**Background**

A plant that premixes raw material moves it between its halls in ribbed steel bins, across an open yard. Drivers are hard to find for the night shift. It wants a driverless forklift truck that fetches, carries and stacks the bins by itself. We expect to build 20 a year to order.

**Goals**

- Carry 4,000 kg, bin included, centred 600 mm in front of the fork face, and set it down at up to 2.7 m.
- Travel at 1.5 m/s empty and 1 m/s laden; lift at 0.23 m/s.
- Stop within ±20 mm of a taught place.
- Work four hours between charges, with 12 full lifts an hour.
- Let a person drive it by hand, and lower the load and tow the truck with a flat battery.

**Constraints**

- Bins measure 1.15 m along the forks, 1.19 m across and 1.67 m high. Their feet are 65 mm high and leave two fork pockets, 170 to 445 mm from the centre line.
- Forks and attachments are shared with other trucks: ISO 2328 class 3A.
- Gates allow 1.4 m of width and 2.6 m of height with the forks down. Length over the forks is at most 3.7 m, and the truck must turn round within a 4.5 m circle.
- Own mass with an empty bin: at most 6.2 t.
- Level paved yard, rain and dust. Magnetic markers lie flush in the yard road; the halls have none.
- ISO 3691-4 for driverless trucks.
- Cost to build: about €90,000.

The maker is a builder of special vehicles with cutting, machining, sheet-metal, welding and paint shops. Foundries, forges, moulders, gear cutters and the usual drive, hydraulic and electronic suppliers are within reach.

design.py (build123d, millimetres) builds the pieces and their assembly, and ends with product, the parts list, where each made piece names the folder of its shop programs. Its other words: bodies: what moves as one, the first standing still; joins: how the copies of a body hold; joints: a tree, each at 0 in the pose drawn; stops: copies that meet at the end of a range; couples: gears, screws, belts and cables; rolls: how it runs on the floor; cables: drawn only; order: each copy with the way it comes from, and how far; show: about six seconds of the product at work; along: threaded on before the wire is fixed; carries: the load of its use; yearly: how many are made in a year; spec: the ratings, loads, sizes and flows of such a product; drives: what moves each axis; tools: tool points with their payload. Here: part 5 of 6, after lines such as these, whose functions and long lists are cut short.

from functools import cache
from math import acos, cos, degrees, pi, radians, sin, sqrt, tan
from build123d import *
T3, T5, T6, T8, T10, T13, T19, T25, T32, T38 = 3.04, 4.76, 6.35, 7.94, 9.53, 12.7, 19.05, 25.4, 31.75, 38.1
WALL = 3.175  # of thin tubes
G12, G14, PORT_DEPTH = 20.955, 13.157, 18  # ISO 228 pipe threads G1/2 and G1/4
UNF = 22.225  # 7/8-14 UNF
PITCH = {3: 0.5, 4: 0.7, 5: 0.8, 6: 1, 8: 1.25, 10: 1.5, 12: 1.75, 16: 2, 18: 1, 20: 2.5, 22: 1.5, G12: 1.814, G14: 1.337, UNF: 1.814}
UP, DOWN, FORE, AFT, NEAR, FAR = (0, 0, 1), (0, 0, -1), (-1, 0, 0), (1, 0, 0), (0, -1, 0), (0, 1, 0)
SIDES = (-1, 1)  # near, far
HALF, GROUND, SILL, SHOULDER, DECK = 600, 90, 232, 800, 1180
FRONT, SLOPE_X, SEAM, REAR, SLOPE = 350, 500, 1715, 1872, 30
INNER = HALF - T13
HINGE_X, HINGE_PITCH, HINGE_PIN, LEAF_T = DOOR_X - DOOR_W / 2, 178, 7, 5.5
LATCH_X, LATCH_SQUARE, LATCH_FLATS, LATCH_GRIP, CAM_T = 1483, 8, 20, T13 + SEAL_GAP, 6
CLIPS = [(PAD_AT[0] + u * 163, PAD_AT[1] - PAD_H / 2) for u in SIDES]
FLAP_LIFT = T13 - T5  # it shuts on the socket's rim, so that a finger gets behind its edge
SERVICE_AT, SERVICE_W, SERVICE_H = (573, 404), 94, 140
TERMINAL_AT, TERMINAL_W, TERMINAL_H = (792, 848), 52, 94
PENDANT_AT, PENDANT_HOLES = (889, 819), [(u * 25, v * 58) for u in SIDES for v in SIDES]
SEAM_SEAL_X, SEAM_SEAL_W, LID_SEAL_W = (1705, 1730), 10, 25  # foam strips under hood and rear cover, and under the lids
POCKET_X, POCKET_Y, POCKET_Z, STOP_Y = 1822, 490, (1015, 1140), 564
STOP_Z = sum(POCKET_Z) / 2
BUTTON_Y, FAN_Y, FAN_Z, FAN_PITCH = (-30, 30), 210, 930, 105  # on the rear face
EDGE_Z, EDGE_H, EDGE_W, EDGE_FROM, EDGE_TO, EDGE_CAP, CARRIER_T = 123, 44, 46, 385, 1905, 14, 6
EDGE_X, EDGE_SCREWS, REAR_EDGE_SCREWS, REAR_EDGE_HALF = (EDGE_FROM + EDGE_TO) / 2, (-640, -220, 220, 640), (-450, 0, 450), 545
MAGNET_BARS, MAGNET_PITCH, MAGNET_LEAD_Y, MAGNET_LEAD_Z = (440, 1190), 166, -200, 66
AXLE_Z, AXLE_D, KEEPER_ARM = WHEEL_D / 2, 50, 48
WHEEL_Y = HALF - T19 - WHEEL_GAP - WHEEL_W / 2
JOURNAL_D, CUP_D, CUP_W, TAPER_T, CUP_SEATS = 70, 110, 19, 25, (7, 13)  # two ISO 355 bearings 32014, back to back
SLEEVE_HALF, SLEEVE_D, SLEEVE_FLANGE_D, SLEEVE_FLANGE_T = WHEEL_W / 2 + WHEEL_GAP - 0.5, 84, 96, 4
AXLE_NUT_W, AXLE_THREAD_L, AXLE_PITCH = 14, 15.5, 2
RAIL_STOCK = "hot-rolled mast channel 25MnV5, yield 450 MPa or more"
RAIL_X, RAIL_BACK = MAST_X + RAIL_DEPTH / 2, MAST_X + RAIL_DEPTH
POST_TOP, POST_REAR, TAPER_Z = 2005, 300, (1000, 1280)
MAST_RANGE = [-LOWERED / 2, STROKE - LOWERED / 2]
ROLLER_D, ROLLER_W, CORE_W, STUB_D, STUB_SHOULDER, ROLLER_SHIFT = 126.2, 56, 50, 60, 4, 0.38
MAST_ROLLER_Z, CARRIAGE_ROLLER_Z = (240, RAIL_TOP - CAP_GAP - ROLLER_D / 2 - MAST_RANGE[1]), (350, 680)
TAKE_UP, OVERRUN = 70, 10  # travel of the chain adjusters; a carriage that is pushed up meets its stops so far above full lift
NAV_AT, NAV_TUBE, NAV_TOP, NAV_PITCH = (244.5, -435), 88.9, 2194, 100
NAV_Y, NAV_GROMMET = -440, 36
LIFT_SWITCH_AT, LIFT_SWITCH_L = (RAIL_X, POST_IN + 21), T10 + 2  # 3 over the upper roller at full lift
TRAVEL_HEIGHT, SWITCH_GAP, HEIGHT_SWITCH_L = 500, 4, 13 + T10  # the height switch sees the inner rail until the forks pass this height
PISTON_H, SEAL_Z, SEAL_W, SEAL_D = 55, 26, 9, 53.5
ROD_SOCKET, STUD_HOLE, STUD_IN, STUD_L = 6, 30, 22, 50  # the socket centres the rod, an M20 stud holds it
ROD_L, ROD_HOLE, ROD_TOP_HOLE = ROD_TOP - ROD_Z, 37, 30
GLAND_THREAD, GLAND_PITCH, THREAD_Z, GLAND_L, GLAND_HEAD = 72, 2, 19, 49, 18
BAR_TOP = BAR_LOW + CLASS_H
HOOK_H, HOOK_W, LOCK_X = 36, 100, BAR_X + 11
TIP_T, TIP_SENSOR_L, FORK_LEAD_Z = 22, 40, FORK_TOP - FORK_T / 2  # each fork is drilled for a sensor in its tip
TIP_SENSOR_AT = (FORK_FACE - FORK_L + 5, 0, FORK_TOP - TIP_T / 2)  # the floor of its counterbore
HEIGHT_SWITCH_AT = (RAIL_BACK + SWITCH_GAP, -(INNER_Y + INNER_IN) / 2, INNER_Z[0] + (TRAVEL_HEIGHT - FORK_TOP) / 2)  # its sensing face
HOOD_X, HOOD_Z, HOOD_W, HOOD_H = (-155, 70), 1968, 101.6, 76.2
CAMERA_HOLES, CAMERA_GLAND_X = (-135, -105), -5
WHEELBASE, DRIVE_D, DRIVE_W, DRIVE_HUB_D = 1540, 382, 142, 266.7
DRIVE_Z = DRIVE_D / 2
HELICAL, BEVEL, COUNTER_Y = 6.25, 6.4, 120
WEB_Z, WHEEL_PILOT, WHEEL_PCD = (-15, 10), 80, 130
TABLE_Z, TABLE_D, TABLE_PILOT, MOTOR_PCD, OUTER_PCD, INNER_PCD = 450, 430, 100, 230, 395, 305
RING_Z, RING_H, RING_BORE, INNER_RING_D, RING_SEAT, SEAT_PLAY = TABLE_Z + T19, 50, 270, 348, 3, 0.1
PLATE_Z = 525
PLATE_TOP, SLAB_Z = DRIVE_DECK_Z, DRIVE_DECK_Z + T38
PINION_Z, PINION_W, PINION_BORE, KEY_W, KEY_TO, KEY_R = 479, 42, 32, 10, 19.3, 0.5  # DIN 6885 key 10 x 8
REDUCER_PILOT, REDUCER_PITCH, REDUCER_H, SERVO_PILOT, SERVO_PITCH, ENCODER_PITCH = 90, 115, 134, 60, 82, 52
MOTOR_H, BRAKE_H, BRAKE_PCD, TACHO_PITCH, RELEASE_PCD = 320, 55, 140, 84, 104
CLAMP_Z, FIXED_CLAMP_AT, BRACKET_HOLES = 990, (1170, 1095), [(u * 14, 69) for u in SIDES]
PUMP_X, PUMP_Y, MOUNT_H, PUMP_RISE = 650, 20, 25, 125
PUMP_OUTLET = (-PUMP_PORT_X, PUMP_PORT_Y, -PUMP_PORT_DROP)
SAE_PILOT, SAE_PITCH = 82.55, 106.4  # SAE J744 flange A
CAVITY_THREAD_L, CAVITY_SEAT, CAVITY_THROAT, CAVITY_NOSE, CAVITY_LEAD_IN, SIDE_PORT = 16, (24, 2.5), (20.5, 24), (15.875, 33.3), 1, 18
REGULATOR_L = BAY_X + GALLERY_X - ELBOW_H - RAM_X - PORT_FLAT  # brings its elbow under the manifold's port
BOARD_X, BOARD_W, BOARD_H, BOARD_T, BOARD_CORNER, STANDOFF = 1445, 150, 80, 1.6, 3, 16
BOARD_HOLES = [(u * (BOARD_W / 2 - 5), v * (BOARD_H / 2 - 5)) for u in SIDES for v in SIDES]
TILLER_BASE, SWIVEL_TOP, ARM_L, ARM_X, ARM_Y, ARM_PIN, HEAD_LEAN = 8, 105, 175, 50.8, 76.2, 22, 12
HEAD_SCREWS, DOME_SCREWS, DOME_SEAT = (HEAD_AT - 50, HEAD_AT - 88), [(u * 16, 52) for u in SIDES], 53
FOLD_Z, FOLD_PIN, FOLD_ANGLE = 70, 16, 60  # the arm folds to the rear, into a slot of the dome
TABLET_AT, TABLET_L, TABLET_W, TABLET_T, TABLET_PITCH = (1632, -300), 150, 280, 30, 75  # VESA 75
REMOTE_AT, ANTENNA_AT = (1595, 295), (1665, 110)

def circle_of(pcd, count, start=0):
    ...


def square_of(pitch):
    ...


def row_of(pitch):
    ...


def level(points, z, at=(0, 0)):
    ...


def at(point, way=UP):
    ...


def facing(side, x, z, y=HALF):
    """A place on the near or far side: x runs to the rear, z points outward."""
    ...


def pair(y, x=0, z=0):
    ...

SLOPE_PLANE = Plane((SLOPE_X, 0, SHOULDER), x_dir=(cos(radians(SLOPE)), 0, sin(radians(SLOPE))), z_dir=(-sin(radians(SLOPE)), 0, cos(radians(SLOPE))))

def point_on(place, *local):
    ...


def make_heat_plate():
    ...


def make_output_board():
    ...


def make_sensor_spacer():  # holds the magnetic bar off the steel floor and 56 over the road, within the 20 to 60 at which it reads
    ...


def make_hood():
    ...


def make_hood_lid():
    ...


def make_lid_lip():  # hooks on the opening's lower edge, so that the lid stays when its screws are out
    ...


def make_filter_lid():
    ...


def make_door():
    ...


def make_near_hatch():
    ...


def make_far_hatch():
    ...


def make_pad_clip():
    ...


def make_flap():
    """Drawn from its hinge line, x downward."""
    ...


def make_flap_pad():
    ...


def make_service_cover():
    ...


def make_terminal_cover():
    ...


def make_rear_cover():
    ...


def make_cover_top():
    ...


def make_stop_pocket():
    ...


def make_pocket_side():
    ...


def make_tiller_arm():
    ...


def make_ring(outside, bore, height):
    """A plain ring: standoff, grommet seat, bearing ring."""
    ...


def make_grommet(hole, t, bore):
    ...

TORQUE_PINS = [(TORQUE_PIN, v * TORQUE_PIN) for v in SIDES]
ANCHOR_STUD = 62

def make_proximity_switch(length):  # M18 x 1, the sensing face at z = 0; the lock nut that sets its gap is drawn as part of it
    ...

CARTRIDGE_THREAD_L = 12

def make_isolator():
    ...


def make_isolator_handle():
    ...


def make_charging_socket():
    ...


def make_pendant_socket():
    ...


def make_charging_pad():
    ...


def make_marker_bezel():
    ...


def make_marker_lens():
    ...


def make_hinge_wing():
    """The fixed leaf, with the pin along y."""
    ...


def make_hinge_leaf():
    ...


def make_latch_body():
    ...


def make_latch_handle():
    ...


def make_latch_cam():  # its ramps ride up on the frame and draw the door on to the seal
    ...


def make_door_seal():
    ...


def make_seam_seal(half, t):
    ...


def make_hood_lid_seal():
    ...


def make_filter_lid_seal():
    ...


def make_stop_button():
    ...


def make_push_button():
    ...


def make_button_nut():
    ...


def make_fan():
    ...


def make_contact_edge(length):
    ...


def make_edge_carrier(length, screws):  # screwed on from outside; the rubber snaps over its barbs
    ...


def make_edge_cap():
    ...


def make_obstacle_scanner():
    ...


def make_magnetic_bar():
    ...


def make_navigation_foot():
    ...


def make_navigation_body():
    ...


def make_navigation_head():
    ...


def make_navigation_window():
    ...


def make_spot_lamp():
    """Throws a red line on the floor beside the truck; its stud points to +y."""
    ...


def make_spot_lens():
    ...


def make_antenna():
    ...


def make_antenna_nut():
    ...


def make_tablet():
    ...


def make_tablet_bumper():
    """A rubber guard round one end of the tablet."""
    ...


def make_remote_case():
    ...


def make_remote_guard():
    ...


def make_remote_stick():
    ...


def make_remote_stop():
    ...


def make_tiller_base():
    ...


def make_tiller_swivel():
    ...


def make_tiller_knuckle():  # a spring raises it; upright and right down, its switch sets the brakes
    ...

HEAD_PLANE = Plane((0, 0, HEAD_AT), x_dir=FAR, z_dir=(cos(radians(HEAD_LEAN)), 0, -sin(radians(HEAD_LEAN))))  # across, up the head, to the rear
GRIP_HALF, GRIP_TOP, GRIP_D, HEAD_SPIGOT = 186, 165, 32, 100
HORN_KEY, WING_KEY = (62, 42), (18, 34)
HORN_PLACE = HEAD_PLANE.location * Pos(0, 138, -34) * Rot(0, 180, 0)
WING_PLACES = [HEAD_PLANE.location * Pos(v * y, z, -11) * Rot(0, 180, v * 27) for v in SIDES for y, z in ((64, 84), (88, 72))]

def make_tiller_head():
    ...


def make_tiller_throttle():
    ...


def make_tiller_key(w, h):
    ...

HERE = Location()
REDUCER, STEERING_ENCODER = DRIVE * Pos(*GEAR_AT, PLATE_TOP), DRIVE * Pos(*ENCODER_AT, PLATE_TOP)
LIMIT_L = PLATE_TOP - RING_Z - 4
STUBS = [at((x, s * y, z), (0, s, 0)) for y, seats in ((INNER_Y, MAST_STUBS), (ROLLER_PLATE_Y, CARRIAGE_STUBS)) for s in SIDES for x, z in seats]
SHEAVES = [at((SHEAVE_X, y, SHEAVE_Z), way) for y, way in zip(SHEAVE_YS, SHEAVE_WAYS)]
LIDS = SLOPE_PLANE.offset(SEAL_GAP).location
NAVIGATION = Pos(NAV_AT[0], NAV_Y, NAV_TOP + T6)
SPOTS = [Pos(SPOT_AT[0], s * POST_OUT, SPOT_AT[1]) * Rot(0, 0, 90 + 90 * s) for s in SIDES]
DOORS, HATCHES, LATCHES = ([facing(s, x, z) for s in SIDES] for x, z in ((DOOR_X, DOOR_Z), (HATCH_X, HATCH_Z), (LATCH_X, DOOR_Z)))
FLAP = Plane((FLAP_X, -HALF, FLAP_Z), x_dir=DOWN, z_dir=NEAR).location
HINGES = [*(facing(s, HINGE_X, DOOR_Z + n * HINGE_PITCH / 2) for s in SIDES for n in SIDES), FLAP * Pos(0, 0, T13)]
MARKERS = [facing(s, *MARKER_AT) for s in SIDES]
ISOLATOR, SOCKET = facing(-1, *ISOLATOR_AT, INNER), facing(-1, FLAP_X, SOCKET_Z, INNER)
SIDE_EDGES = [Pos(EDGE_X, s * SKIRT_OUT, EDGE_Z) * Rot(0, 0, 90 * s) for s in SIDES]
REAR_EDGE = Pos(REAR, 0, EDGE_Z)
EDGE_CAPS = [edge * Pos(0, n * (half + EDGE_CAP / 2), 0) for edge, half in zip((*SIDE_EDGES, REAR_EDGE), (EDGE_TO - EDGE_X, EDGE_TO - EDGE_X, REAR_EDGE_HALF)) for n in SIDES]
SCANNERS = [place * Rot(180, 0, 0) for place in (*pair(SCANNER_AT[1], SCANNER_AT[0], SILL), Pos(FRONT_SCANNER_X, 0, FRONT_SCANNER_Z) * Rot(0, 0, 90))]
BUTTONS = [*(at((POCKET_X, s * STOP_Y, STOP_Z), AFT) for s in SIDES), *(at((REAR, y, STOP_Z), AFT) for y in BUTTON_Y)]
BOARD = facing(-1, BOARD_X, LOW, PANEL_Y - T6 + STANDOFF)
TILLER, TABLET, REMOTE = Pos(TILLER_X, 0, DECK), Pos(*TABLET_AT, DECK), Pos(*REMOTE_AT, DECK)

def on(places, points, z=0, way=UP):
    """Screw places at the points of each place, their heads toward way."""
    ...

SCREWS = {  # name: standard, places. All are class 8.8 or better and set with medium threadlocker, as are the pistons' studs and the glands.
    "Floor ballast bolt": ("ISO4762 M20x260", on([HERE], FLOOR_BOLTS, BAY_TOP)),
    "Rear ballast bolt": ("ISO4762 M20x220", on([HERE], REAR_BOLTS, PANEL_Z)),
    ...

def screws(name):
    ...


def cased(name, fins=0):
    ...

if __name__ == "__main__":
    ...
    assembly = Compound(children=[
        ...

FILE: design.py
        HERE * make_heat_plate(),  # Heat plate-1
        cased("Navigation computer", 12),  # Navigation computer-1
        cased("Vehicle controller"),  # Vehicle controller-1
        cased("Wireless client"),  # Wireless client-1
        cased("Radio receiver"),  # Radio receiver-1
        cased("Converter", 6),  # Converter-1
        cased("Buffer"),  # Buffer-1
        cased("Stop relay"),  # Stop relay-1
        cased("Delay relay"),  # Delay relay-1
        cased("Terminal strip", 12),  # Terminal strip-1
        cased("Safety controller", 5),  # Safety controller-1
        cased("Pump inverter", 14),  # Pump inverter-1
        cased("Traction inverter", 14),  # Traction inverter-1
        cased("Main fuse"),  # Main fuse-1
        cased("Main contactor"),  # Main contactor-1
        cased("Steering fuse"),  # Steering fuse-1
        cased("Steering drive", 10),  # Steering drive-1
        BOARD * make_output_board(),  # Output board-1
        *[place * make_ring(4.2, 3, STANDOFF) for place in on([BOARD], BOARD_HOLES, -STANDOFF)],  # Standoff
        cased("Horn"),  # Horn-1
        cased("Inertial unit"),  # Inertial unit-1
        cased("Draw-wire encoder"),  # Draw-wire encoder-1
        cased("Lead tensioner"),  # Lead tensioner-1
        Pos(*LIFT_SWITCH_AT, POST_TOP - LIFT_SWITCH_L) * make_proximity_switch(LIFT_SWITCH_L),  # Lift limit switch-1
        at(HEIGHT_SWITCH_AT, AFT) * make_proximity_switch(HEIGHT_SWITCH_L),  # Height switch-1
        NAVIGATION * make_navigation_foot(),  # Navigation foot-1
        NAVIGATION * make_navigation_body(),  # Navigation body-1
        NAVIGATION * make_navigation_head(),  # Navigation head-1
        NAVIGATION * make_navigation_window(),  # Navigation window-1
        at((NAV_AT[0] - NAV_TUBE / 2, NAV_AT[1], NAV_TOP - NAV_GROMMET), FORE) * make_grommet(20, WALL, 9),  # Grommet-2
        *[place * make_spot_lamp() for place in SPOTS],  # Spot lamp
        *[place * Pos(0, -46, 0) * make_spot_lens() for place in SPOTS],  # Spot lens
        *[place * make_obstacle_scanner() for place in SCANNERS],  # Obstacle scanner
        *[Pos(x, 0, GROUND) * make_sensor_spacer() for x in MAGNET_BARS],  # Sensor spacer
        *[Pos(x, 0, GROUND - T13) * make_magnetic_bar() for x in MAGNET_BARS],  # Magnetic bar
        *[place * make_edge_carrier(EDGE_TO - EDGE_FROM, EDGE_SCREWS) for place in SIDE_EDGES],  # Side carrier
        REAR_EDGE * make_edge_carrier(2 * REAR_EDGE_HALF, REAR_EDGE_SCREWS),  # Rear carrier-1
        *[place * make_contact_edge(EDGE_TO - EDGE_FROM) for place in SIDE_EDGES],  # Side edge
        REAR_EDGE * make_contact_edge(2 * REAR_EDGE_HALF),  # Rear edge-1
        *[place * make_edge_cap() for place in EDGE_CAPS],  # Edge cap
        *[place * make_marker_bezel() for place in MARKERS],  # Marker bezel
        *[place * make_marker_lens() for place in MARKERS],  # Marker lens
        ISOLATOR * make_isolator(),  # Isolator-1
        ISOLATOR * Pos(0, 0, T13 + 6) * make_isolator_handle(),  # Isolator handle-1
        SOCKET * make_charging_socket(),  # Charging socket-1
        facing(-1, *PENDANT_AT) * make_pendant_socket(),  # Pendant socket-1

        HERE * make_hood(),  # Hood-1
        Pos(SEAM_SEAL_X[0], 0, 0) * make_seam_seal(INNER - T19, 3),  # Hood seal-1
        Pos(SEAM_SEAL_X[1], 0, 0) * make_seam_seal(HALF - T3 - 0.5, 5),  # Cover seal-1
        SLOPE_PLANE.location * make_hood_lid_seal(),  # Hood lid seal-1
        SLOPE_PLANE.location * make_filter_lid_seal(),  # Filter lid seal-1
        LIDS * make_hood_lid(),  # Hood lid-1
        LIDS * make_lid_lip(),  # Lid lip-1
        LIDS * make_filter_lid(),  # Filter lid-1
        *[place * make_door() for place in DOORS],  # Door
        *[place * make_hinge_wing() for place in HINGES[:4]],  # Hinge wing
        *[place * make_hinge_leaf() for place in HINGES[:4]],  # Hinge leaf
        *[place * make_latch_body() for place in LATCHES],  # Latch body
        *[place * make_latch_handle() for place in LATCHES],  # Latch handle
        *[place * Pos(0, 0, -T5) * make_button_nut() for place in LATCHES],  # Latch nut
        *[place * make_door_seal() for place in DOORS],  # Door seal
        *[place * Pos(0, 0, -LATCH_GRIP - 0.05) * make_latch_cam() for place in LATCHES],  # Latch cam
        HATCHES[0] * make_near_hatch(),  # Near hatch-1
        HATCHES[1] * make_far_hatch(),  # Far hatch-1
        HATCHES[0] * make_charging_pad(),  # Charging pad-1
        *[HATCHES[0] * Pos(*clip) * make_pad_clip() for clip in CLIPS],  # Pad clip
        FLAP * Pos(0, 0, FLAP_LIFT) * make_flap(),  # Flap-1
        HINGES[4] * make_hinge_wing(),  # Flap wing-1
        HINGES[4] * make_hinge_leaf(),  # Flap leaf-1
        FLAP * make_flap_pad(),  # Flap pad-1
        *[facing(s, *SERVICE_AT) * make_service_cover() for s in SIDES],  # Service cover
        facing(-1, *TERMINAL_AT) * make_terminal_cover(),  # Terminal cover-1
        HERE * make_rear_cover(),  # Rear cover-1
        HERE * make_cover_top(),  # Cover top-1
        *[Pos(0, s * (HALF + POCKET_Y) / 2, STOP_Z) * Rot(90 - 90 * s, 0, 0) * make_stop_pocket() for s in SIDES],  # Stop pocket
        *[place * make_pocket_side() for place in pair(POCKET_Y - T3 / 2)],  # Pocket side
        *[place * make_stop_button() for place in BUTTONS[:2]],  # Stop button
        *[place * make_push_button() for place in BUTTONS[2:]],  # Push button
        *[place * Pos(0, 0, -T3) * make_button_nut() for place in BUTTONS],  # Button nut
        at((REAR - T3, FAN_Y, FAN_Z), FORE) * make_fan(),  # Fan-1

        TILLER * make_tiller_base(),  # Tiller base-1

        TILLER * make_tiller_swivel(),  # Tiller swivel-1
        TILLER * make_tiller_knuckle(),  # Tiller knuckle-1
        TILLER * make_tiller_arm(),  # Tiller arm-1
        TILLER * make_tiller_head(),  # Tiller head-1
        *[TILLER * at(HEAD_PLANE.from_local_coords((v * 45, GRIP_TOP)), (0, v, 0)) * make_tiller_throttle() for v in SIDES],  # Tiller throttle
        TILLER * HORN_PLACE * make_tiller_key(*HORN_KEY),  # Horn key-1
        *[TILLER * place * make_tiller_key(*WING_KEY) for place in WING_PLACES],  # Lift key
        TABLET * make_tablet(),  # Tablet-1
        *[TABLET * Rot(0, 0, turn) * make_tablet_bumper() for turn in (0, 180)],  # Tablet bumper
        REMOTE * make_remote_case(),  # Remote case-1
        REMOTE * make_remote_guard(),  # Remote guard-1
        *[REMOTE * Pos(u * 62, 12, 0) * make_remote_stick() for u in SIDES],  # Remote stick
        REMOTE * at((-112, 0, 34), FORE) * make_remote_stop(),  # Remote stop-1
        Pos(*ANTENNA_AT, DECK) * make_antenna(),  # Antenna-1
        Pos(*ANTENNA_AT, DECK - T5) * make_antenna_nut(),  # Antenna nut-1

        *screws("Floor ballast bolt"),  # Floor ballast bolt
        *screws("Rear ballast bolt"),  # Rear ballast bolt
        *screws("Panel screw"),  # Panel screw
        *screws("Drive bolt"),  # Drive bolt
        *screws("Ring bolt"),  # Ring bolt
        *screws("Turntable bolt"),  # Turntable bolt
        *screws("Motor bolt"),  # Motor bolt
        *screws("Brake screw"),  # Brake screw
        *screws("Motor encoder screw"),  # Motor encoder screw
        *screws("Bracket screw"),  # Bracket screw
        *screws("Clamp screw"),  # Clamp screw
        *screws("Guard screw"),  # Guard screw
        *screws("Wheel bolt"),  # Wheel bolt
        *screws("Reducer screw"),  # Reducer screw
        *screws("Servo screw"),  # Servo screw
        *screws("Steering encoder screw"),  # Steering encoder screw
        *screws("Gear set screw"),  # Gear set screw
        *screws("End cap screw"),  # End cap screw
        *screws("End plate screw"),  # End plate screw
        *screws("Fork stop screw"),  # Fork stop screw
        *screws("Axle screw"),  # Axle screw
        *screws("Keeper bolt"),  # Keeper bolt
        *screws("Torque screw"),  # Torque screw
        *screws("Thrust pad screw"),  # Thrust pad screw
        *screws("Cap screw"),  # Cap screw
        *screws("Rod bolt"),  # Rod bolt
        *screws("Strap screw"),  # Strap screw
        *screws("Fork lock"),  # Fork lock
        *screws("Camera screw"),  # Camera screw
        *screws("Navigation screw"),  # Navigation screw
        *screws("Edge screw"),  # Edge screw
        *screws("Scanner screw"),  # Scanner screw
        *screws("Magnetic bar screw"),  # Magnetic bar screw
        *screws("Battery bolt"),  # Battery bolt
        *screws("Pump motor screw"),  # Pump motor screw
        *screws("Pump bolt"),  # Pump bolt
        *screws("Tank screw"),  # Tank screw
        *screws("Tank flange screw"),  # Tank flange screw
        *screws("Hand valve screw"),  # Hand valve screw
        *screws("Manifold bolt"),  # Manifold bolt
        *screws("Control unit screw"),  # Control unit screw
        *screws("Power unit screw"),  # Power unit screw
        *screws("Chassis unit screw"),  # Chassis unit screw
        *screws("Carriage unit screw"),  # Carriage unit screw
        *screws("Board screw"),  # Board screw
        *screws("Wall unit screw"),  # Wall unit screw
        *screws("Handle screw"),  # Handle screw
        *screws("Pendant screw"),  # Pendant screw
        *screws("Marker screw"),  # Marker screw
        *screws("Leaf screw"),  # Leaf screw
        *screws("Wing screw"),  # Wing screw
        *screws("Flap screw"),  # Flap screw
        *screws("Cam screw"),  # Cam screw
        *screws("Hatch screw"),  # Hatch screw
        *screws("Charging pad screw"),  # Charging pad screw
        *screws("Clip screw"),  # Clip screw
        *screws("Small cover screw"),  # Small cover screw
        *screws("Hood screw"),  # Hood screw
        *screws("Lid screw"),  # Lid screw
        *screws("Cover screw"),  # Cover screw
        *screws("Fan screw"),  # Fan screw
        *screws("Tiller screw"),  # Tiller screw
        *screws("Arm screw"),  # Arm screw
        *screws("Dome screw"),  # Dome screw
        *screws("Tablet screw"),  # Tablet screw
    ])


# ================================================================ product
ORANGE, BLACK, GREY, ZINC, CHROME = "#f57c00 paint", "#1b1b1d paint", "#4a4d52 paint", "zinc steel", "chrome"
BLACK_PLASTIC, ORANGE_PLASTIC, RED_PLASTIC, RUBBER = "#1c1c1f plastic", "#f26a10 plastic", "#c8141e plastic", "black rubber"
S355, C45, DC01 = "structural steel S355", "steel C45", "steel DC01"

MADE = {  # (material, finish): pieces
    (S355, ORANGE): [
        "Floor", "Front bulkhead", "Middle bulkhead", "Skirt", "Sill", "Tail bar", "Tail shelf", "Wheel guard", "Drive deck", "Near wall", "Far wall", "Door frame", "Hatch frame",
        "Shoulder", "Ledge", "Deck beam", "Cover tab", "Scanner plate", "Outer cheek", "Inner cheek", "Housing top", "Gusset", "Near rail", "Far rail", "Knee",
        "Post side", "Post inside", "Post back", "Post front", "Mast foot", "Anchor shelf", "Anchor web", "Top tie", "Near cap", "Far cap", "Scanner post",
        "Scanner seat", "Inner rail", "Inner tie", "Mast head", "Sheave ear", "Roller stub", "Cylinder base", "Cylinder barrel", "Cylinder collar", "Hook bar",
        "End plate", "Roller plate", "Anchor beam", "Tie bar", "Sensor plate", "Backrest post", "Backrest rail", "Camera stand", "Camera hood", "Hood end", "Pad clip",
        "Flap pad", "Far inner rail", "Scanner bracket", "Carriage stop", "End cover", "Fork stop", "Lid lip", "Gutter", "Lifting lug", "Jack pad", "Switch bracket"],
    (S355, BLACK): ["Load hub", "Drive hub", "Axle keeper", "End cap", "Tiller arm", "Tank shell", "Tank bottom", "Tank top"],
    (S355, GREY): ["Drive plate", "Turntable", "Bay plate", "Battery rail", "Lead bracket"],
    ("mild steel S235", GREY): ["Floor slab", "Rear slab", "Top slab"],
    (DC01, ORANGE): ["Hood", "Hood lid", "Door", "Near hatch", "Far hatch", "Flap", "Service cover", "Terminal cover", "Rear cover", "Cover top", "Stop pocket",
                     "Pocket side", "Cylinder strap", "Strap shim", "Guard cover", "Filter lid"],
    (C45, "blackened steel"): ["Chain sheave", "Sheave spacer", "Wheel spacer", "Axle sleeve", "Rod keeper"],
    ("alloy steel 42CrMo4", "blackened steel"): ["Axle pin", "Sheave pin"],
    ("case-hardening steel 16MnCr5", "steel"): ["Steering pinion"],
    ("hardened shaft steel", CHROME): ["Piston rod"],
    ("cast iron", "cast iron"): ["Piston", "Cylinder gland"],
    ("phosphor bronze", "bronze"): ["Thrust pad"],
    ("acetal (POM)", BLACK_PLASTIC): ["Encoder gear"],
    ("aluminium 6061-T6", "aluminium"): ["Manifold"],
    ("aluminium 6061-T6", ORANGE): ["Cable pulley"],
    ("aluminium 5052-H32", "aluminium"): ["Control panel", "Heat plate", "Sensor spacer"],
    ("FR4", "green plastic"): ["Output board"],
}


def thread(points, way, d, length, male=False, pitch=None):
    return [{"male": male, "d": d, "pitch": pitch or PITCH[d], "from": list(p), "to": list(Vector(p) + Vector(way) * length)} for p in points]


def stud(d, length, start=0, pitch=None):
    return thread([(0, 0, start)], DOWN, d, length, True, pitch)


def bought(name, finish, material, grams, threads=None, **more):
    return {"bought": name, "finish": finish, "material": material, "grams": grams, **({"threads": threads} if threads else {}), **more}


GEARBOX = "helical-bevel wheel gearbox 40:1, 2500 Nm"
TRACTION_MOTOR = "AC traction motor 48 V 8 kW 35 Nm"
BRAKE = "spring-applied brake 80 Nm 24 V 45 W, with release screws"
SLEWING = "four-point slewing bearing 270 x 460 x 59, 90 teeth module 5, sealed"
PLANETARY_GEARBOX = "planetary gearbox 70:1, 450 Nm"
SERVO = "servo motor 48 V 1 kW 3.2 Nm with brake and encoder"
ABSOLUTE = "multi-turn absolute encoder 58 mm, CANopen 24 V"
TAPER = "tapered roller bearing 32014"
WHEEL_BRAKE = "spring-applied two-circuit multi-disc load-wheel brake 2 x 325 Nm 24 V 36 W, with release screws"
ROLLER = "crowned mast roller bearing 60 x 126.2 x 56"
SHEAVE_BEARING = "sealed double-row roller bearing NNF 5008"
BATTERY = "LiFePO4 traction battery 51.2 V 400 Ah with 500 A fuse, BMS protection and thermistor"
NAVIGATOR = "360 degree navigation laser scanner 24 V 10 W, Ethernet"
EDGE, CARRIER = "safety contact edge 44 x 46, snap-on", "aluminium carrier rail 24 x 6 for a contact edge"
HINGE, FLAP_HINGE, LATCH = "die-cast friction hinge 50 x 54, 3 N m", "die-cast friction hinge 50 x 54, 0.5 N m", "flat quarter-turn latch with detent and key lock"
TILLER_UNIT, TILLER_HEAD = "steer-by-wire tiller swivel with friction brake, sprung fold hinge and angle sensors 24 V", "tiller head with throttle and lift keys, CAN 24 V, and a two-channel wired belly switch"
RADIO, RUGGED = "safety radio remote transmitter 433 MHz with battery and PL d stop", "rugged touch tablet 10 inch 24 V 15 W, VESA 75"
SPOT, MARKER = "LED red-zone lamp 24 V 8 W", "LED marker lamp 24 V 2 W"
CARTRIDGE_THREAD = stud(UNF, CARTRIDGE_THREAD_L - CAVITY_SEAT[1], -CAVITY_SEAT[1])

BOUGHT = {
    "Load tyre": bought("press-on polyurethane tyre 280 x 120 x 203, 4500 kg", "#3b3b2e plastic", "polyurethane on steel", 8500),
    "Drive tyre": bought("press-on polyurethane tyre 382 x 142 x 267, 4600 kg", "#3b3b2e plastic", "polyurethane on steel", 17000),
    "Bearing cup": bought(TAPER, "steel", "bearing steel", 290),
    "Bearing cone": bought(TAPER, "steel", "bearing steel", 550),
    "Wheel seal": bought("radial shaft seal 85 x 110 x 12", RUBBER, "rubber NBR", 70),
    "Grease ring": bought("sheet-steel sealing ring for bearing 32014", ZINC, "steel", 15),
    "Axle nut": bought("locknut KMK 14, M70 x 2, with locking insert", "blackened steel", "steel", 260, thread([(0, 0, 0)], UP, JOURNAL_D, AXLE_NUT_W, pitch=AXLE_PITCH)),
    "Wheel brake": bought(WHEEL_BRAKE, ZINC, "steel", 3700, thread(level(TORQUE_PINS, 0), UP, 12, 22)),
    "Wheel brake discs": bought(WHEEL_BRAKE, "steel", "steel", 1400),
    "Brake dowel": {"bought": "ISO2338 10x20"},
    "Roller shim": bought("shim DIN 988 60 x 75 x 1", "steel", "steel", 12),
    "Roller core": bought(ROLLER, "steel", "bearing steel", 1300),
    "Mast roller": bought(ROLLER, "steel", "bearing steel", 2900),
    "Sheave core": bought(SHEAVE_BEARING, "steel", "bearing steel", 300),
    "Sheave race": bought(SHEAVE_BEARING, "steel", "bearing steel", 250),
    "Pin shim": bought("shim DIN 988 40 x 50 x 2", "steel", "steel", 11),
    "Circlip": bought("circlip DIN 471 40 x 1.75", "blackened steel", "spring steel", 6, flexible=True),
    "Chain anchor": bought("leaf chain anchor M20 for LH1644", "blackened steel", "alloy steel", 520, stud(20, ANCHOR_STUD)),
    "Chain adjuster": bought("adjustable leaf chain anchor M20 x 132 for LH1644", "blackened steel", "alloy steel", 690, stud(20, ANCHOR_STUD + TAKE_UP)),
    "Anchor locknut": {"bought": "ISO4035 M20"},
    "Anchor nut": {"bought": "ISO4032 M20"},
    "Jam nut": {"bought": "ISO4035 M20"},
    "Piston stud": bought("stud M20 x 50, class 10.9", "blackened steel", "alloy steel", 105, stud(20, STUD_L, STUD_L)),
    "Stop dowel": bought("hardened dowel pin ISO 8734 20 x 100", "steel", "bearing steel, 60 HRC", 245),
    "Standoff": {"bought": f"STANDOFF M3x{STANDOFF}"},
    "Blanking plug": bought("rubber blanking plug 28", RUBBER, "rubber EPDM", 12),
    "Grommet": bought("rubber grommet 20 x 9", RUBBER, "rubber EPDM", 4),
    "Cable bush": bought("rubber strain-relief bush 22 x 10 for 19 mm plate", RUBBER, "rubber EPDM", 10),
    "Loom bush": bought("rubber cable bush 38 x 32 for 19 mm plate", RUBBER, "rubber EPDM", 12),
    "Cap grommet": bought("rubber grommet 14 x 5", RUBBER, "rubber EPDM", 3),
    "Slot grommet": bought("rubber grommet strip for 6 mm plate, 300 long", RUBBER, "rubber EPDM", 9),
    "Long slot grommet": bought("rubber grommet strip for 6 mm plate, 400 long", RUBBER, "rubber EPDM", 12),
    "Piston seal": bought("polyurethane piston U-seal 63.5 x 53.5 x 8, 40 MPa", "#2060c0 plastic", "TPU", 8),
    "Guide ring": bought("split piston guide ring 63.5 x 60.4 x 9.5", "#8a6a3c plastic", "PTFE", 6, flexible=True),
    "Rod wiper": bought("metal-cased rod wiper 50.8 x 59 x 7", "#2060c0 plastic", "rubber NBR", 15),
    "Vent plug": bought("vent plug M6 with sintered filter", "brass", "brass", 4, stud(6, 6)),
    "Rod bush": bought("wrapped PTFE-lined bush 50.8 x 55.56 x 31.75", "bronze", "steel with bronze and PTFE", 95),
    "Conical seat": bought("conical seat DIN 6319 D 23.2, hardened, 117 kN", "blackened steel", "hardened steel", 32),
    "Spherical washer": bought("spherical washer DIN 6319 C 21, hardened, 117 kN", "blackened steel", "hardened steel", 23),
    "Rod shims": bought("pack of six shims DIN 988 22 x 32 x 1", "steel", "steel", 20),
    "Flow regulator": bought("flow regulator and hose-burst valve G1/2, 25 L/min", ZINC, "steel", 350, stud(G12, 12) + thread([(0, 0, REGULATOR_L)], DOWN, G12, 14)),
    "Check valve": bought("check cartridge valve SAE 10, 75 L/min", ZINC, "steel", 110, CARTRIDGE_THREAD),
    "Hose union": bought("hose union G1/2", ZINC, "steel", 95, stud(G12, 12)),
    "Hose elbow": bought("adjustable hose elbow G1/2", ZINC, "steel", 190, stud(G12, 12)),
    "Pipe union": bought("cutting-ring pipe union 8 L G1/4", ZINC, "steel", 45, stud(G14, 10)),
    "Hand valve": bought("emergency lowering needle valve, 35 MPa, for 8 mm pipe", "#c8141e paint", "steel", 850),
    "Drain plug": bought("magnetic drain plug G1/2 with face seal", ZINC, "steel", 45, stud(G12, 10)),
    "Drain socket": bought("weld socket G1/2 x 17", BLACK, "steel", 50, thread([(0, 0, 0)], UP, G12, 17)),
    "Relief valve": bought("relief cartridge valve SAE 10, 18 MPa", ZINC, "steel", 240, CARTRIDGE_THREAD),
    "Lowering valve": bought("proportional lowering cartridge valve SAE 10, poppet, normally shut, 24 V 22 W", BLACK, "steel", 620, CARTRIDGE_THREAD),
    "Pressure sensor": bought("pressure sensor 25 MPa G1/4, 24 V", "steel", "stainless steel", 70, stud(G14, 10)),
    "Pump motor": bought("AC pump motor 48 V 15 kW with encoder, SAE A face", GREY, "steel", 62000, thread(level(row_of(SAE_PITCH), 0), NEAR, 10, 22)),
    "Gear pump": bought("gear pump 16 cm3 SAE A, 21 MPa", "aluminium", "aluminium", 4200, thread([PUMP_OUTLET], AFT, G12, 14)),
    "Rubber mount": bought("rubber mount 40 x 25 M8", RUBBER, "steel and rubber", 75, stud(8, 11) + thread([(0, 0, MOUNT_H)], DOWN, 8, 11)),
    "Return filter": bought("tank-top return filter 10 micron, 60 L/min", "aluminium", "aluminium", 1100),
    "Suction strainer": bought("suction pipe G1 with strainer", ZINC, "steel", 1300),
    "Breather": bought("filler breather G1/2 with dipstick and face seal", BLACK_PLASTIC, "PA6", 60, stud(G12, 12)),
    "Fork": bought("forged fork ISO 2328 class 3A 50 x 150 x 1200, drilled for a tip sensor", "#38363a paint", "alloy steel", 92000,
                   thread([(LOCK_X, 0, BAR_TOP + HOOK_H)], DOWN, 16, HOOK_H) + thread([TIP_SENSOR_AT], AFT, 12, TIP_SENSOR_L + 4, pitch=1)),
    "Tip sensor": bought("photoelectric fork-tip sensor M12 x 1 with test input, range 400, 24 V", BLACK_PLASTIC, "stainless steel", 25, stud(12, TIP_SENSOR_L, pitch=1)),
    "Bin": bought("ribbed stainless steel bin 1115 x 1140 x 1670", "#8d8c8a paint", "stainless steel 304", 280000, prop=True),
    "Slewing ring": bought(SLEWING, "steel", "alloy steel", 16500, thread(level(circle_of(INNER_PCD, 12, 15), PLATE_Z + RING_SEAT), DOWN, 12, 28)),
    "Slewing gear": bought(SLEWING, "steel", "alloy steel", 22000, thread(level(circle_of(OUTER_PCD, 12, 15), RING_Z), UP, 12, 28)),
    "Gearbox case": bought(GEARBOX, GREY, "ductile iron", 48000, thread(level(circle_of(MOTOR_PCD, 8, 22.5), TABLE_Z), DOWN, 12, 22)),
    "Gearbox input": bought(GEARBOX, "steel", "alloy steel", 600),
    "Gearbox countershaft": bought(GEARBOX, "steel", "alloy steel", 8200),
    "Gearbox output": bought(GEARBOX, "steel", "alloy steel", 11500, thread(level(circle_of(WHEEL_PCD, 6), WEB_Z[1]), UP, 16, 23.9)),
    "Traction stator": bought(TRACTION_MOTOR, "aluminium", "steel", 38000, thread(level(circle_of(BRAKE_PCD, 3), MOTOR_H), DOWN, 8, 20)),
    "Traction rotor": bought(TRACTION_MOTOR, "steel", "steel", 19000),
    "Brake magnet": bought(BRAKE, BLACK, "steel", 6800, thread(level(row_of(TACHO_PITCH), BRAKE_H), DOWN, 5, 12) + thread(level(BRACKET_HOLES, BRAKE_H), DOWN, 6, 12)),
    "Brake disc": bought(BRAKE, "steel", "steel", 700),
    "Motor encoder": bought("two-channel hollow-shaft safety encoder 24 V", BLACK_PLASTIC, "aluminium", 250),
    "Lead clamp": bought("clamp DIN 3015 size 6 with base plate and rubber insert 32", "#2c8a4a plastic", "PP", 170),
    "Reducer case": bought(PLANETARY_GEARBOX, BLACK, "steel", 6200, thread(level(square_of(SERVO_PITCH), REDUCER_H), DOWN, 6, 16)),
    "Reducer output": bought(PLANETARY_GEARBOX, "steel", "alloy steel", 2500, thread([(0, 0, PINION_Z - PLATE_TOP + 0.5)], UP, 8, 22)),
    "Reducer sun": bought(PLANETARY_GEARBOX, "steel", "alloy steel", 1200),
    "Servo stator": bought(SERVO, BLACK, "steel", 4200),
    "Servo rotor": bought(SERVO, "steel", "steel", 1500),
    "Steering encoder": bought(ABSOLUTE, "aluminium", "aluminium", 330),
    "Encoder shaft": bought(ABSOLUTE, "steel", "stainless steel", 70),
    "Steering limit switch": bought("inductive proximity switch M18 long barrel, range 8, 24 V", "brass", "brass", 110, stud(18, LIMIT_L, LIMIT_L)),
    "Lift limit switch": bought("inductive proximity switch M18 short barrel, range 8, 24 V", "brass", "brass", 40, stud(18, LIFT_SWITCH_L, LIFT_SWITCH_L)),
    "Height switch": bought("fail-safe inductive switch M18, PL d, two outputs, range 8, 24 V", "steel", "stainless steel", 60, stud(18, HEIGHT_SWITCH_L, HEIGHT_SWITCH_L)),
    "Battery case": bought(BATTERY, BLACK, "steel", 85000),
    "Battery cells": bought(BATTERY, "#2a62a8 plastic", "LiFePO4 cells", 185000),
    "Navigation computer": bought("fanless navigation computer 24 V 35 W", GREY, "aluminium", 1700),
    "Vehicle controller": bought("vehicle controller with CAN and I/O 24 V 8 W", BLACK_PLASTIC, "aluminium", 750),
    "Wireless client": bought("industrial wireless client 24 V 6 W", "#2a62a8 paint", "aluminium", 350),
    "Radio receiver": bought("safety radio receiver 433 MHz 24 V 3 W, CAN, two-channel PL d stop output, antenna socket", ORANGE_PLASTIC, "PA6", 320),
    "Converter": bought("isolated DC-DC converter 48 V to 24 V 400 W", "aluminium", "aluminium", 900),
    "Buffer": bought("capacitor buffer module 24 V 20 A, 1 kJ", "aluminium", "aluminium", 750),
    "Stop relay": bought("safety relay module PL e, two force-guided relays in series with read-back, 24 V 6 A DC-13", "#f2c200 plastic", "PC", 200),
    "Delay relay": bought("safety relay module PL e, two force-guided relays in series with read-back, 24 V 3 A DC-13", "#f2c200 plastic", "PC", 180),
    "Terminal strip": bought("fused terminal strip 24 V, 12 ways of 1 to 7.5 A", "#9a9da0 plastic", "PA6", 300),
    "Safety controller": bought("safety controller PL d 24 V 10 W", "#f2c200 plastic", "PC", 800),
    "Pump inverter": bought("AC motor controller 48 V 550 A, CAN, safe torque off, shrouded terminals", BLACK_PLASTIC, "aluminium", 4300),
    "Traction inverter": bought("AC motor controller 48 V 450 A, CAN, safe torque off, shrouded terminals", BLACK_PLASTIC, "aluminium", 4100),
    "Main fuse": bought("covered fuse block 80 V with 500 A main fuse and 15 A control fuse", "white plastic", "bakelite", 380),
    "Steering fuse": bought("fuse 60 A 80 V in holder", "white plastic", "bakelite", 90),
    "Main contactor": bought("main contactor 500 A with precharge, mirror contact and minus stud, shrouded terminals, coil 24 V 15 W", BLACK_PLASTIC, "bakelite", 1600),
    "Steering drive": bought("servo drive 48 V 60 A, CAN, safe torque off", "aluminium", "aluminium", 850),
    "Horn": bought("sounder 24 V 10 W", BLACK_PLASTIC, "ABS", 300),
    "Inertial unit": bought("inertial measurement unit 24 V, CAN", "#c8141e paint", "aluminium", 140),
    "Draw-wire encoder": bought("draw-wire encoder 3 m, CANopen 24 V", "aluminium", "aluminium", 900),
    "Lead tensioner": bought("spring lead tensioner 30 N, 120 mm of travel, with terminal box", "#9a9da0 plastic", "PA6-GF30", 600),
    "Load sensor": bought("time-of-flight pallet sensor 24 V 3 W", BLACK_PLASTIC, "aluminium", 260),
    "Junction box": bought("sealed junction box 24 V with strain relief", "#9a9da0 plastic", "PC", 220),
    "Camera": bought("3D obstacle camera 24 V 10 W, Ethernet", "#14161f plastic", "aluminium", 650, thread([(x, 0, HOOD_H / 2 - WALL) for x in CAMERA_HOLES], DOWN, 3, 9)),
    "Navigation foot": bought(NAVIGATOR, BLACK_PLASTIC, "aluminium", 200),
    "Navigation body": bought(NAVIGATOR, "#127562 plastic", "ABS", 450),
    "Navigation head": bought(NAVIGATOR, "#22242e plastic", "ABS", 250),
    "Navigation window": bought(NAVIGATOR, "#a50f2d plastic", "acrylic", 60),
    "Spot lamp": bought(SPOT, "#2a2e36 paint", "aluminium", 260, thread([(0, 0, 0)], FAR, 8, T10, True)),
    "Spot lens": bought(SPOT, RED_PLASTIC, "PC", 25),
    "Obstacle scanner": bought("safety laser scanner 270 degrees 24 V 5 W", BLACK_PLASTIC, "PC", 300),
    "Magnetic bar": bought("magnetic marker sensor 182 x 40 x 21.5, CAN 24 V", BLACK_PLASTIC, "aluminium", 250),
    "Side edge": bought(EDGE, "#8e8b84 plastic", "rubber EPDM", 1750),
    "Rear edge": bought(EDGE, "#8e8b84 plastic", "rubber EPDM", 1250),
    "Side carrier": bought(CARRIER + ", 1520 long", "aluminium", "aluminium", 560),
    "Rear carrier": bought(CARRIER + ", 1090 long", "aluminium", "aluminium", 400),
    "Edge cap": bought(EDGE, BLACK_PLASTIC, "PA6", 20),
    "Marker bezel": bought(MARKER, BLACK_PLASTIC, "ABS", 45),
    "Marker lens": bought(MARKER, "white plastic", "PC", 15),
    "Isolator": bought("battery isolator switch 500 A 80 V", BLACK_PLASTIC, "PA6-GF30", 480, thread([(0, 0, T13 + 22)], DOWN, 4, 12)),
    "Isolator handle": bought("isolator handle", BLACK_PLASTIC, "PA6-GF30", 35),
    "Charging socket": bought("charging socket 160 A 80 V", BLACK_PLASTIC, "PA6-GF30", 260),
    "Pendant socket": bought("service and jump-supply socket with spring lid 24 V 16 A", BLACK_PLASTIC, "PA6-GF30", 170),
    "Charging pad": bought("inductive charging receiver 48 V 3 kW", "#3d3b3b plastic", "PA6-GF30", 2600),
    "Hinge wing": bought(HINGE, BLACK, "zinc", 45),
    "Hinge leaf": bought(HINGE, BLACK, "zinc", 40),
    "Flap wing": bought(FLAP_HINGE, BLACK, "zinc", 45),
    "Flap leaf": bought(FLAP_HINGE, BLACK, "zinc", 40),
    "Latch body": bought(LATCH, ZINC, "zinc", 90, stud(22, LATCH_GRIP - 0.1)),
    "Latch cam": bought("cam with 4.5 mm lead-in for quarter-turn latch, 8 mm square", ZINC, "steel", 40),
    "Latch nut": bought("locknut M22 x 1.5, steel", ZINC, "steel", 12, thread([(0, 0, 0)], DOWN, 22, 7)),
    "Door seal": bought("self-adhesive EPDM foam strip 6 x 3", RUBBER, "foam", 5),
    "Hood seal": bought("self-adhesive EPDM foam strip 10 x 3", RUBBER, "foam", 5),
    "Cover seal": bought("self-adhesive EPDM foam strip 10 x 5", RUBBER, "foam", 8),
    "Hood lid seal": bought("self-adhesive EPDM foam strip 25 x 3, 2120 long", RUBBER, "foam", 22),
    "Filter lid seal": bought("self-adhesive EPDM foam strip 25 x 3, 860 long", RUBBER, "foam", 9),
    "Latch handle": bought(LATCH, ZINC, "zinc", 100, thread([(0, 0, 0.2 - LATCH_GRIP - CAM_T)], UP, 5, 10.8)),
    "Stop button": bought("two-channel emergency stop button 22 mm, 24 V 2 A", RED_PLASTIC, "PA6", 45, stud(22, 16)),
    "Push button": bought("start and reset button 22 mm, 24 V 2 A", "#1f9d45 plastic", "PA6", 25, stud(22, 16)),
    "Button nut": bought("locknut M22 x 1.5", BLACK_PLASTIC, "PA6", 4, thread([(0, 0, 0)], DOWN, 22, 7)),
    "Fan": bought("fan 120 x 38, 24 V 6 W", BLACK_PLASTIC, "PBT-GF30", 260, thread(level(square_of(FAN_PITCH), 0), UP, 4, 12)),
    "Tiller base": bought(TILLER_UNIT, BLACK, "steel", 1500),
    "Tiller swivel": bought(TILLER_UNIT, "#2b2a2d paint", "aluminium", 1150, [t for v in SIDES for t in thread([(x, v * DOME_SEAT, z) for x, z in DOME_SCREWS], (0, -v, 0), 4, 11)]),
    "Tiller knuckle": bought(TILLER_UNIT, "#2b2a2d paint", "aluminium", 750, [t for v in SIDES for t in thread([(0, v * (ARM_Y / 2 - WALL - 0.1), SWIVEL_TOP + ARM_PIN)], (0, -v, 0), 8, 20)]),
    "Tiller head": bought(TILLER_HEAD, "#33353d plastic", "PA6-GF30", 1900, thread([(WALL + 0.1 - ARM_X / 2, 0, z) for z in HEAD_SCREWS], AFT, 8, 20)),
    "Tiller throttle": bought(TILLER_HEAD, ORANGE_PLASTIC, "PA6", 30),
    "Horn key": bought(TILLER_HEAD, ORANGE_PLASTIC, "PA6", 12),
    "Lift key": bought(TILLER_HEAD, ORANGE_PLASTIC, "PA6", 4),
    "Tablet": bought(RUGGED, "#15151b plastic", "PC", 1100, thread(level(square_of(TABLET_PITCH), 0), UP, 4, 10)),
    "Tablet bumper": bought(RUGGED, ORANGE_PLASTIC, "TPU", 70),
    "Remote case": bought(RADIO, ORANGE_PLASTIC, "PA6-GF30", 1200),
    "Remote guard": bought(RADIO, "white plastic", "stainless steel", 120),
    "Remote stick": bought(RADIO, BLACK_PLASTIC, "PA6", 40),
    "Remote stop": bought(RADIO, RED_PLASTIC, "PA6", 15),
    "Antenna": bought("combined puck antenna with two leads, 433 MHz and 2.4 / 5 GHz, M12 x 1 stud", BLACK_PLASTIC, "ASA", 70, stud(12, T5 + 4, pitch=1)),
    "Antenna nut": bought("locknut M12 x 1", BLACK_PLASTIC, "PA6", 2, thread([(0, 0, 0)], DOWN, 12, 4, pitch=1)),
}
PAINTED_SCREWS = {"Hatch screw": ORANGE, "Clip screw": ORANGE, "Small cover screw": ORANGE, "Hood screw": ORANGE, "Lid screw": ORANGE, "Cap screw": ORANGE,
                  "Cover screw": "blackened steel", "End cap screw": "blackened steel", "Axle screw": "blackened steel", "Arm screw": "blackened steel",
                  "Marker screw": "blackened steel", "Tiller screw": "blackened steel", "End plate screw": "blackened steel"}
PIECES = {
    **{name: {"folder": name.lower().replace(" ", "_"), "material": material, "finish": finish} for (material, finish), names in MADE.items() for name in names},
    **BOUGHT,
    **{name: {"bought": standard, "finish": PAINTED_SCREWS.get(name, ZINC)} for name, (standard, _) in SCREWS.items()},
}
PIECES["Cylinder collar"]["threads"] = thread([(0, 0, THREAD_Z)], UP, GLAND_THREAD, GLAND_L - THREAD_Z, pitch=GLAND_PITCH)
PIECES["Cylinder gland"]["threads"] = stud(GLAND_THREAD, GLAND_L - THREAD_Z - 6, GLAND_L - 5, GLAND_PITCH)
PIECES["Axle sleeve"]["threads"] = stud(JOURNAL_D, AXLE_THREAD_L, SLEEVE_HALF, AXLE_PITCH)
PIECES["Piston"]["threads"] = thread([(0, 0, PISTON_H - ROD_SOCKET)], DOWN, 20, STUD_HOLE)
PIECES["Piston rod"]["threads"] = thread([(0, 0, 0)], UP, 20, ROD_HOLE) + thread([(0, 0, ROD_L)], DOWN, 12, ROD_TOP_HOLE)
for rail in ("Near rail", "Far rail", "Inner rail", "Far inner rail"):
    PIECES[rail]["stock"] = RAIL_STOCK


def nos(name, *numbers):
    return [f"{name}-{n}" for n in numbers]


def first(name, count, skip=0):
    return nos(name, *range(skip + 1, skip + count + 1))


def one(*names):
    return [f"{name}-1" for name in names]


def both(*names):
    return [copy for name in names for copy in first(name, 2)]


def every(*names):
    return [copy for name in names for copy in first(name, len(SCREWS[name][1]))]


def joined(kind, copy, *others):
    return [[copy, other, kind] for other in others]


def put(way, *copies, travel=150):
    return {"put": list(copies), "from": list(way), "travel": travel}


def lead(path, *copies):
    return {"put": list(copies), "path": [list(move) for move in path]}


def drive_in(name, count=None, skip=0, then=()):
    """Steps that drive these screws, one for each direction. then: the rest of their way from outside."""
    ways, travel = {}, int(SCREWS[name][0].split("x")[1]) + 5
    for n, place in list(enumerate(SCREWS[name][1], 1))[skip:count and skip + count]:
        ways.setdefault(tuple(round(c, 4) + 0 for c in Plane(place).z_dir), []).append(f"{name}-{n}")
    return [lead([[travel * c for c in way], *then], *copies) for way, copies in ways.items()]


def group(name, start, *steps):
    return {"group": name, "steps": [{"put": start}, *steps]}


HANDS = [(1, "near", "Near", NEAR, FAR), (2, "far", "Far", FAR, NEAR)]  # copy number, name, piece, outward, inward
INNER_RAILS = one("Inner rail", "Far inner rail")


def roller_parts(count, skip):
    return [copy for name in ("Roller stub", "Roller shim", "Roller core", "Thrust pad", "Thrust pad screw") for copy in first(name, count, skip)]


BODIES = {
    "chassis": [],
    **{f"{hand} wheel": [*(f"{name}-{n}" for name in ("Load hub", "Load tyre", "Wheel seal", "Wheel brake discs")), *nos("Bearing cup", 2 * n - 1, 2 * n), *first("Brake dowel", 4, 4 * n - 4)]
       for n, hand, *_ in HANDS},
    "steering": one("Turntable", "Slewing gear", "Gearbox case", "Traction stator", "Brake magnet", "Motor encoder", "Lead bracket", "Lead clamp") + both("Clamp screw")
    + every("Turntable bolt", "Motor bolt", "Brake screw", "Motor encoder screw", "Bracket screw"),
    "drive wheel": one("Gearbox output", "Drive hub", "Drive tyre") + every("Wheel bolt"),
    "countershaft": one("Gearbox countershaft"),
    "traction rotor": one("Traction rotor", "Gearbox input", "Brake disc"),
    "steering pinion": one("Steering pinion", "Reducer output") + ["End cap-3", "End cap screw-3"],
    "steering rotor": one("Servo rotor", "Reducer sun"),
    "encoder gear": one("Encoder gear", "Encoder shaft", "Gear set screw"),
    "inner mast": INNER_RAILS + both("Inner tie", "Carriage stop", "Piston", "Piston seal", "Guide ring", "Piston stud", "Piston rod", "Rod keeper", "Rod bolt") + one("Mast head")
    + roller_parts(4, 0) + first("Rod shims", 4) + nos("Conical seat", 3, 4) + nos("Spherical washer", 3, 4)
    + first("Sheave ear", 6) + first("Sheave spacer", 6) + first("Sheave core", 3) + first("Sheave pin", 3) + first("Pin shim", 3) + first("Circlip", 3),
    "carriage": both("Hook bar", "End plate", "Roller plate", "End cap", "End cap screw", "End cover", "Backrest post", "Fork", "Fork lock", "Fork stop", "Tip sensor", "Chain anchor")
    + first("Backrest rail", 3) + roller_parts(4, 4)
    + one("Anchor beam", "Tie bar", "Sensor plate", "Camera stand", "Camera hood", "Hood end", "Camera", "Grommet", "Load sensor", "Junction box", "Bin")
    + every("Camera screw", "Carriage unit screw", "End plate screw", "Fork stop screw") + nos("Anchor locknut", 3, 4) + nos("Anchor nut", 3, 4) + nos("Jam nut", 3, 4),
    **{f"roller {n}": [f"Mast roller-{n}"] for n in range(1, 9)},
    **{f"sheave {n}": [wheel, f"Sheave race-{n}"] for n, wheel in enumerate((*both("Chain sheave"), "Cable pulley-1"), 1)},
    "tiller": one("Tiller swivel") + every("Dome screw"),
    "tiller fold": one("Tiller knuckle", "Tiller arm", "Tiller head", "Horn key") + both("Tiller throttle") + first("Lift key", 4) + every("Arm screw"),
    **{f"{hand} door": [f"Door-{n}", f"Latch body-{n}", f"Latch nut-{n}", *nos("Hinge leaf", 2 * n - 1, 2 * n), *first("Leaf screw", 4, 4 * n - 4)] for n, hand, *_ in HANDS},
    **{f"{hand} latch": [f"Latch handle-{n}", f"Latch cam-{n}", f"Cam screw-{n}"] for n, hand, *_ in HANDS},
    "flap": ["Flap-1", "Flap leaf-1", *first("Leaf screw", 2, 8)],
}

# Frame, masts, carriage, cylinders and tank are MAG welded, the tail shelf in stitches; the rear cover is TIG welded.
# The hood is bedded in a non-setting sealant on the ledges and the shoulder; that is not drawn
JOINS = [
    *joined("weld", "Floor-1", "Front bulkhead-1", "Middle bulkhead-1", *both("Skirt")),
    *joined("weld", "Tail bar-1", "Tail shelf-1", *both("Skirt")),
    *joined("weld", "Drive deck-1", "Middle bulkhead-1"),
    *joined("weld", "Wheel guard-1", "Middle bulkhead-1", "Tail shelf-1"),
    *joined("weld", "Front bulkhead-1", "Shoulder-1", "Mast foot-1", "Scanner bracket-1", *both("Skirt", "Knee", "Outer cheek", "Housing top")),
    *joined("weld", "Anchor web-1", "Shoulder-1", "Anchor shelf-1"),

    *(join for n, _, hand, *_ in HANDS for join in (
        *joined("weld", f"{hand} wall-1", *one("Front bulkhead", "Middle bulkhead", "Drive deck", "Shoulder"), *(f"{name}-{n}" for name in ("Sill", "Door frame", "Hatch frame", "Ledge", "Cover tab", "Lifting lug"))),
        *joined("weld", f"Skirt-{n}", f"Sill-{n}", f"Jack pad-{n}"),
        *joined("weld", f"Ledge-{n}", "Deck beam-1", "Gutter-1"),
        *joined("weld", f"Cover tab-{n}", f"Scanner plate-{n}", "Gutter-1"),
        *joined("weld", f"{hand} rail-1", *(f"{name}-{n}" for name in ("Knee", "Inner cheek", "Housing top", "Post front", "Post inside"))),
        *joined("weld", f"Housing top-{n}", *(f"{name}-{n}" for name in ("Outer cheek", "Inner cheek", "Post side", "Gusset"))),
        *joined("weld", f"Post side-{n}", f"Post front-{n}", f"Post back-{n}", f"Gusset-{n}", "Shoulder-1"),
        *joined("weld", f"Post back-{n}", f"Post inside-{n}", "Anchor shelf-1", "Top tie-1"),
        *joined("weld", f"Knee-{n}", "Mast foot-1"),
        *joined("weld", INNER_RAILS[n - 1], "Mast head-1", *both("Inner tie"), *nos("Roller stub", 2 * n - 1, 2 * n)),
        *joined("weld", f"Roller plate-{n}", "Anchor beam-1", "Tie bar-1", *both("Hook bar"), *nos("Roller stub", 2 * n + 3, 2 * n + 4)),
        *joined("weld", f"End plate-{n}", *both("Hook bar")),
        *joined("weld", f"End cover-{n}", f"End plate-{n}", f"Roller plate-{n}"),
        *joined("weld", f"Backrest post-{n}", "Hook bar-1", *first("Backrest rail", 3)),
        *joined("weld", f"Cylinder barrel-{n}", f"Cylinder base-{n}", f"Cylinder collar-{n}"),
        *joined("weld", "Rear cover-1", f"Stop pocket-{n}", f"Pocket side-{n}"),
        *joined("press", f"Load hub-{n}", f"Load tyre-{n}", f"Wheel seal-{n}", *nos("Bearing cup", 2 * n - 1, 2 * n), *first("Brake dowel", 4, 4 * n - 4)),
        *joined("snap", f"Side edge-{n}", f"Side carrier-{n}"),
        *joined("press", f"Cylinder gland-{n}", f"Rod wiper-{n}", f"Rod bush-{n}"),
        *joined("press", f"Post side-{n}", f"Blanking plug-{n}"),
        *joined("press", f"Chain sheave-{n}", f"Sheave race-{n}"),
        *joined("glue", f"Door frame-{n}", f"Door seal-{n}"),
        *joined("press", "Front bulkhead-1", f"Loom bush-{n}"),
        *joined("rests", "Bin-1", f"Fork-{n}"))),
    *joined("weld", "Knee-1", "Switch bracket-1"),
    *joined("glue", "Gutter-1", "Hood seal-1", "Cover seal-1"),
    *joined("glue", "Hood-1", "Hood lid seal-1", "Filter lid seal-1"),
    *joined("weld", "Scanner post-1", "Near cap-1", "Scanner seat-1"),
    *joined("weld", "Mast head-1", *first("Sheave ear", 6), *both("Carriage stop")),
    *joined("weld", "Sensor plate-1", *both("Hook bar")),
    *joined("weld", "Camera stand-1", "Backrest rail-3", "Camera hood-1"),
    *joined("weld", "Camera hood-1", "Hood end-1"),
    *joined("weld", "Bay plate-1", *both("Battery rail")),
    *joined("weld", "Tank shell-1", "Tank bottom-1", "Tank top-1", "Drain socket-1"),
    *joined("weld", "Hood lid-1", "Lid lip-1"),
    *joined("snap", "Rear edge-1", "Rear carrier-1"),
    *joined("weld", "Rear cover-1", "Cover top-1"),
    *joined("press", "Cable pulley-1", "Sheave race-3"),
    *joined("press", "Drive hub-1", "Drive tyre-1"),
    *joined("press", "Drive plate-1", *both("Stop dowel")),
    *joined("press", "Control panel-1", *first("Standoff", 4), *first("Slot grommet", 3)),
    *joined("press", "Heat plate-1", *nos("Slot grommet", 4, 5), "Long slot grommet-1"),
    *([plate, f"Cable bush-{n}", "press"] for n, plate in enumerate(3 * one("Floor") + 3 * one("Shoulder") + 2 * one("Front bulkhead"), 1)),
    *([cap, f"Cap grommet-{n}", "press"] for n, cap in enumerate(one("Near cap", "Far cap", "Far cap"), 1)),
    *joined("press", "Camera hood-1", "Grommet-1"),
    *joined("press", "Scanner post-1", "Grommet-2"),
    *joined("rests", "Remote case-1", "Hood-1"),
    *([f"Circlip-{n}", f"Sheave pin-{n}", "snap"] for n in (1, 2, 3)),
]


def hinge(name, base, point, axis, **more):
    return {"name": name, "type": "hinge", "on": base, "moves": name, "at": list(point), "axis": list(axis), **more}


FORK_RANGE = [MAST_RANGE[0], MAST_RANGE[1] + OVERRUN]
JOINTS = [
    hinge("steering", "chassis", (WHEELBASE, 0, RING_Z), UP, range=[-90, 90]),
    hinge("drive wheel", "steering", (WHEELBASE, 0, DRIVE_Z), NEAR),
    {"name": "mast lift", "type": "slide", "on": "chassis", "moves": "inner mast", "at": [RAIL_X, 0, MAST_ROLLER_Z[0]], "axis": UP, "range": MAST_RANGE},
    {"name": "fork lift", "type": "slide", "on": "inner mast", "moves": "carriage", "at": [RAIL_X, 0, CARRIAGE_ROLLER_Z[0]], "axis": UP, "range": FORK_RANGE},
    *(hinge(f"{hand} wheel", "chassis", (0, out[1] * WHEEL_Y, AXLE_Z), NEAR) for _, hand, _, out, _ in HANDS),
    hinge("countershaft", "steering", (WHEELBASE, COUNTER_Y, 400), UP),
    hinge("traction rotor", "steering", (WHEELBASE, 0, RING_Z), UP),
    hinge("steering pinion", "chassis", REDUCER.position, UP),
    hinge("steering rotor", "chassis", REDUCER.position, UP),
    hinge("encoder gear", "chassis", STEERING_ENCODER.position, UP),
    *(hinge(f"roller {n}", "inner mast" if n <= 4 else "carriage", point_on(place, 0, 0, STUB_SHOULDER + ROLLER_W / 2), FAR) for n, place in enumerate(STUBS, 1)),
    *(hinge(f"sheave {n}", "inner mast", place.position, NEAR) for n, place in enumerate(SHEAVES, 1)),
    hinge("tiller", "chassis", TILLER.position, UP, range=[-90, 90], holds_by=["Tiller base-1", "Tiller swivel-1"]),
    hinge("tiller fold", "tiller", point_on(TILLER, 0, 0, FOLD_Z), FAR, range=[0, FOLD_ANGLE], holds_by=["Tiller swivel-1", "Tiller knuckle-1"]),
    *(hinge(f"{hand} latch", f"{hand} door", LATCHES[n - 1].position, out, range=[0, 90], holds_by=[f"Latch body-{n}", f"Latch handle-{n}"]) for n, hand, _, out, _ in HANDS),
    *(hinge(f"{hand} door", "chassis", point_on(HINGES[2 * n - 1], 0, 0, HINGE_PIN), (0, 0, out[1]), range=[0, 170], after={f"{hand} latch": 90},
            holds_by=[f"Hinge wing-{2 * n}", f"Hinge leaf-{2 * n}"]) for n, hand, _, out, _ in HANDS),
    hinge("flap", "chassis", point_on(HINGES[4], 0, 0, HINGE_PIN), FORE, range=[0, 178], holds_by=["Flap wing-1", "Flap leaf-1"]),
]
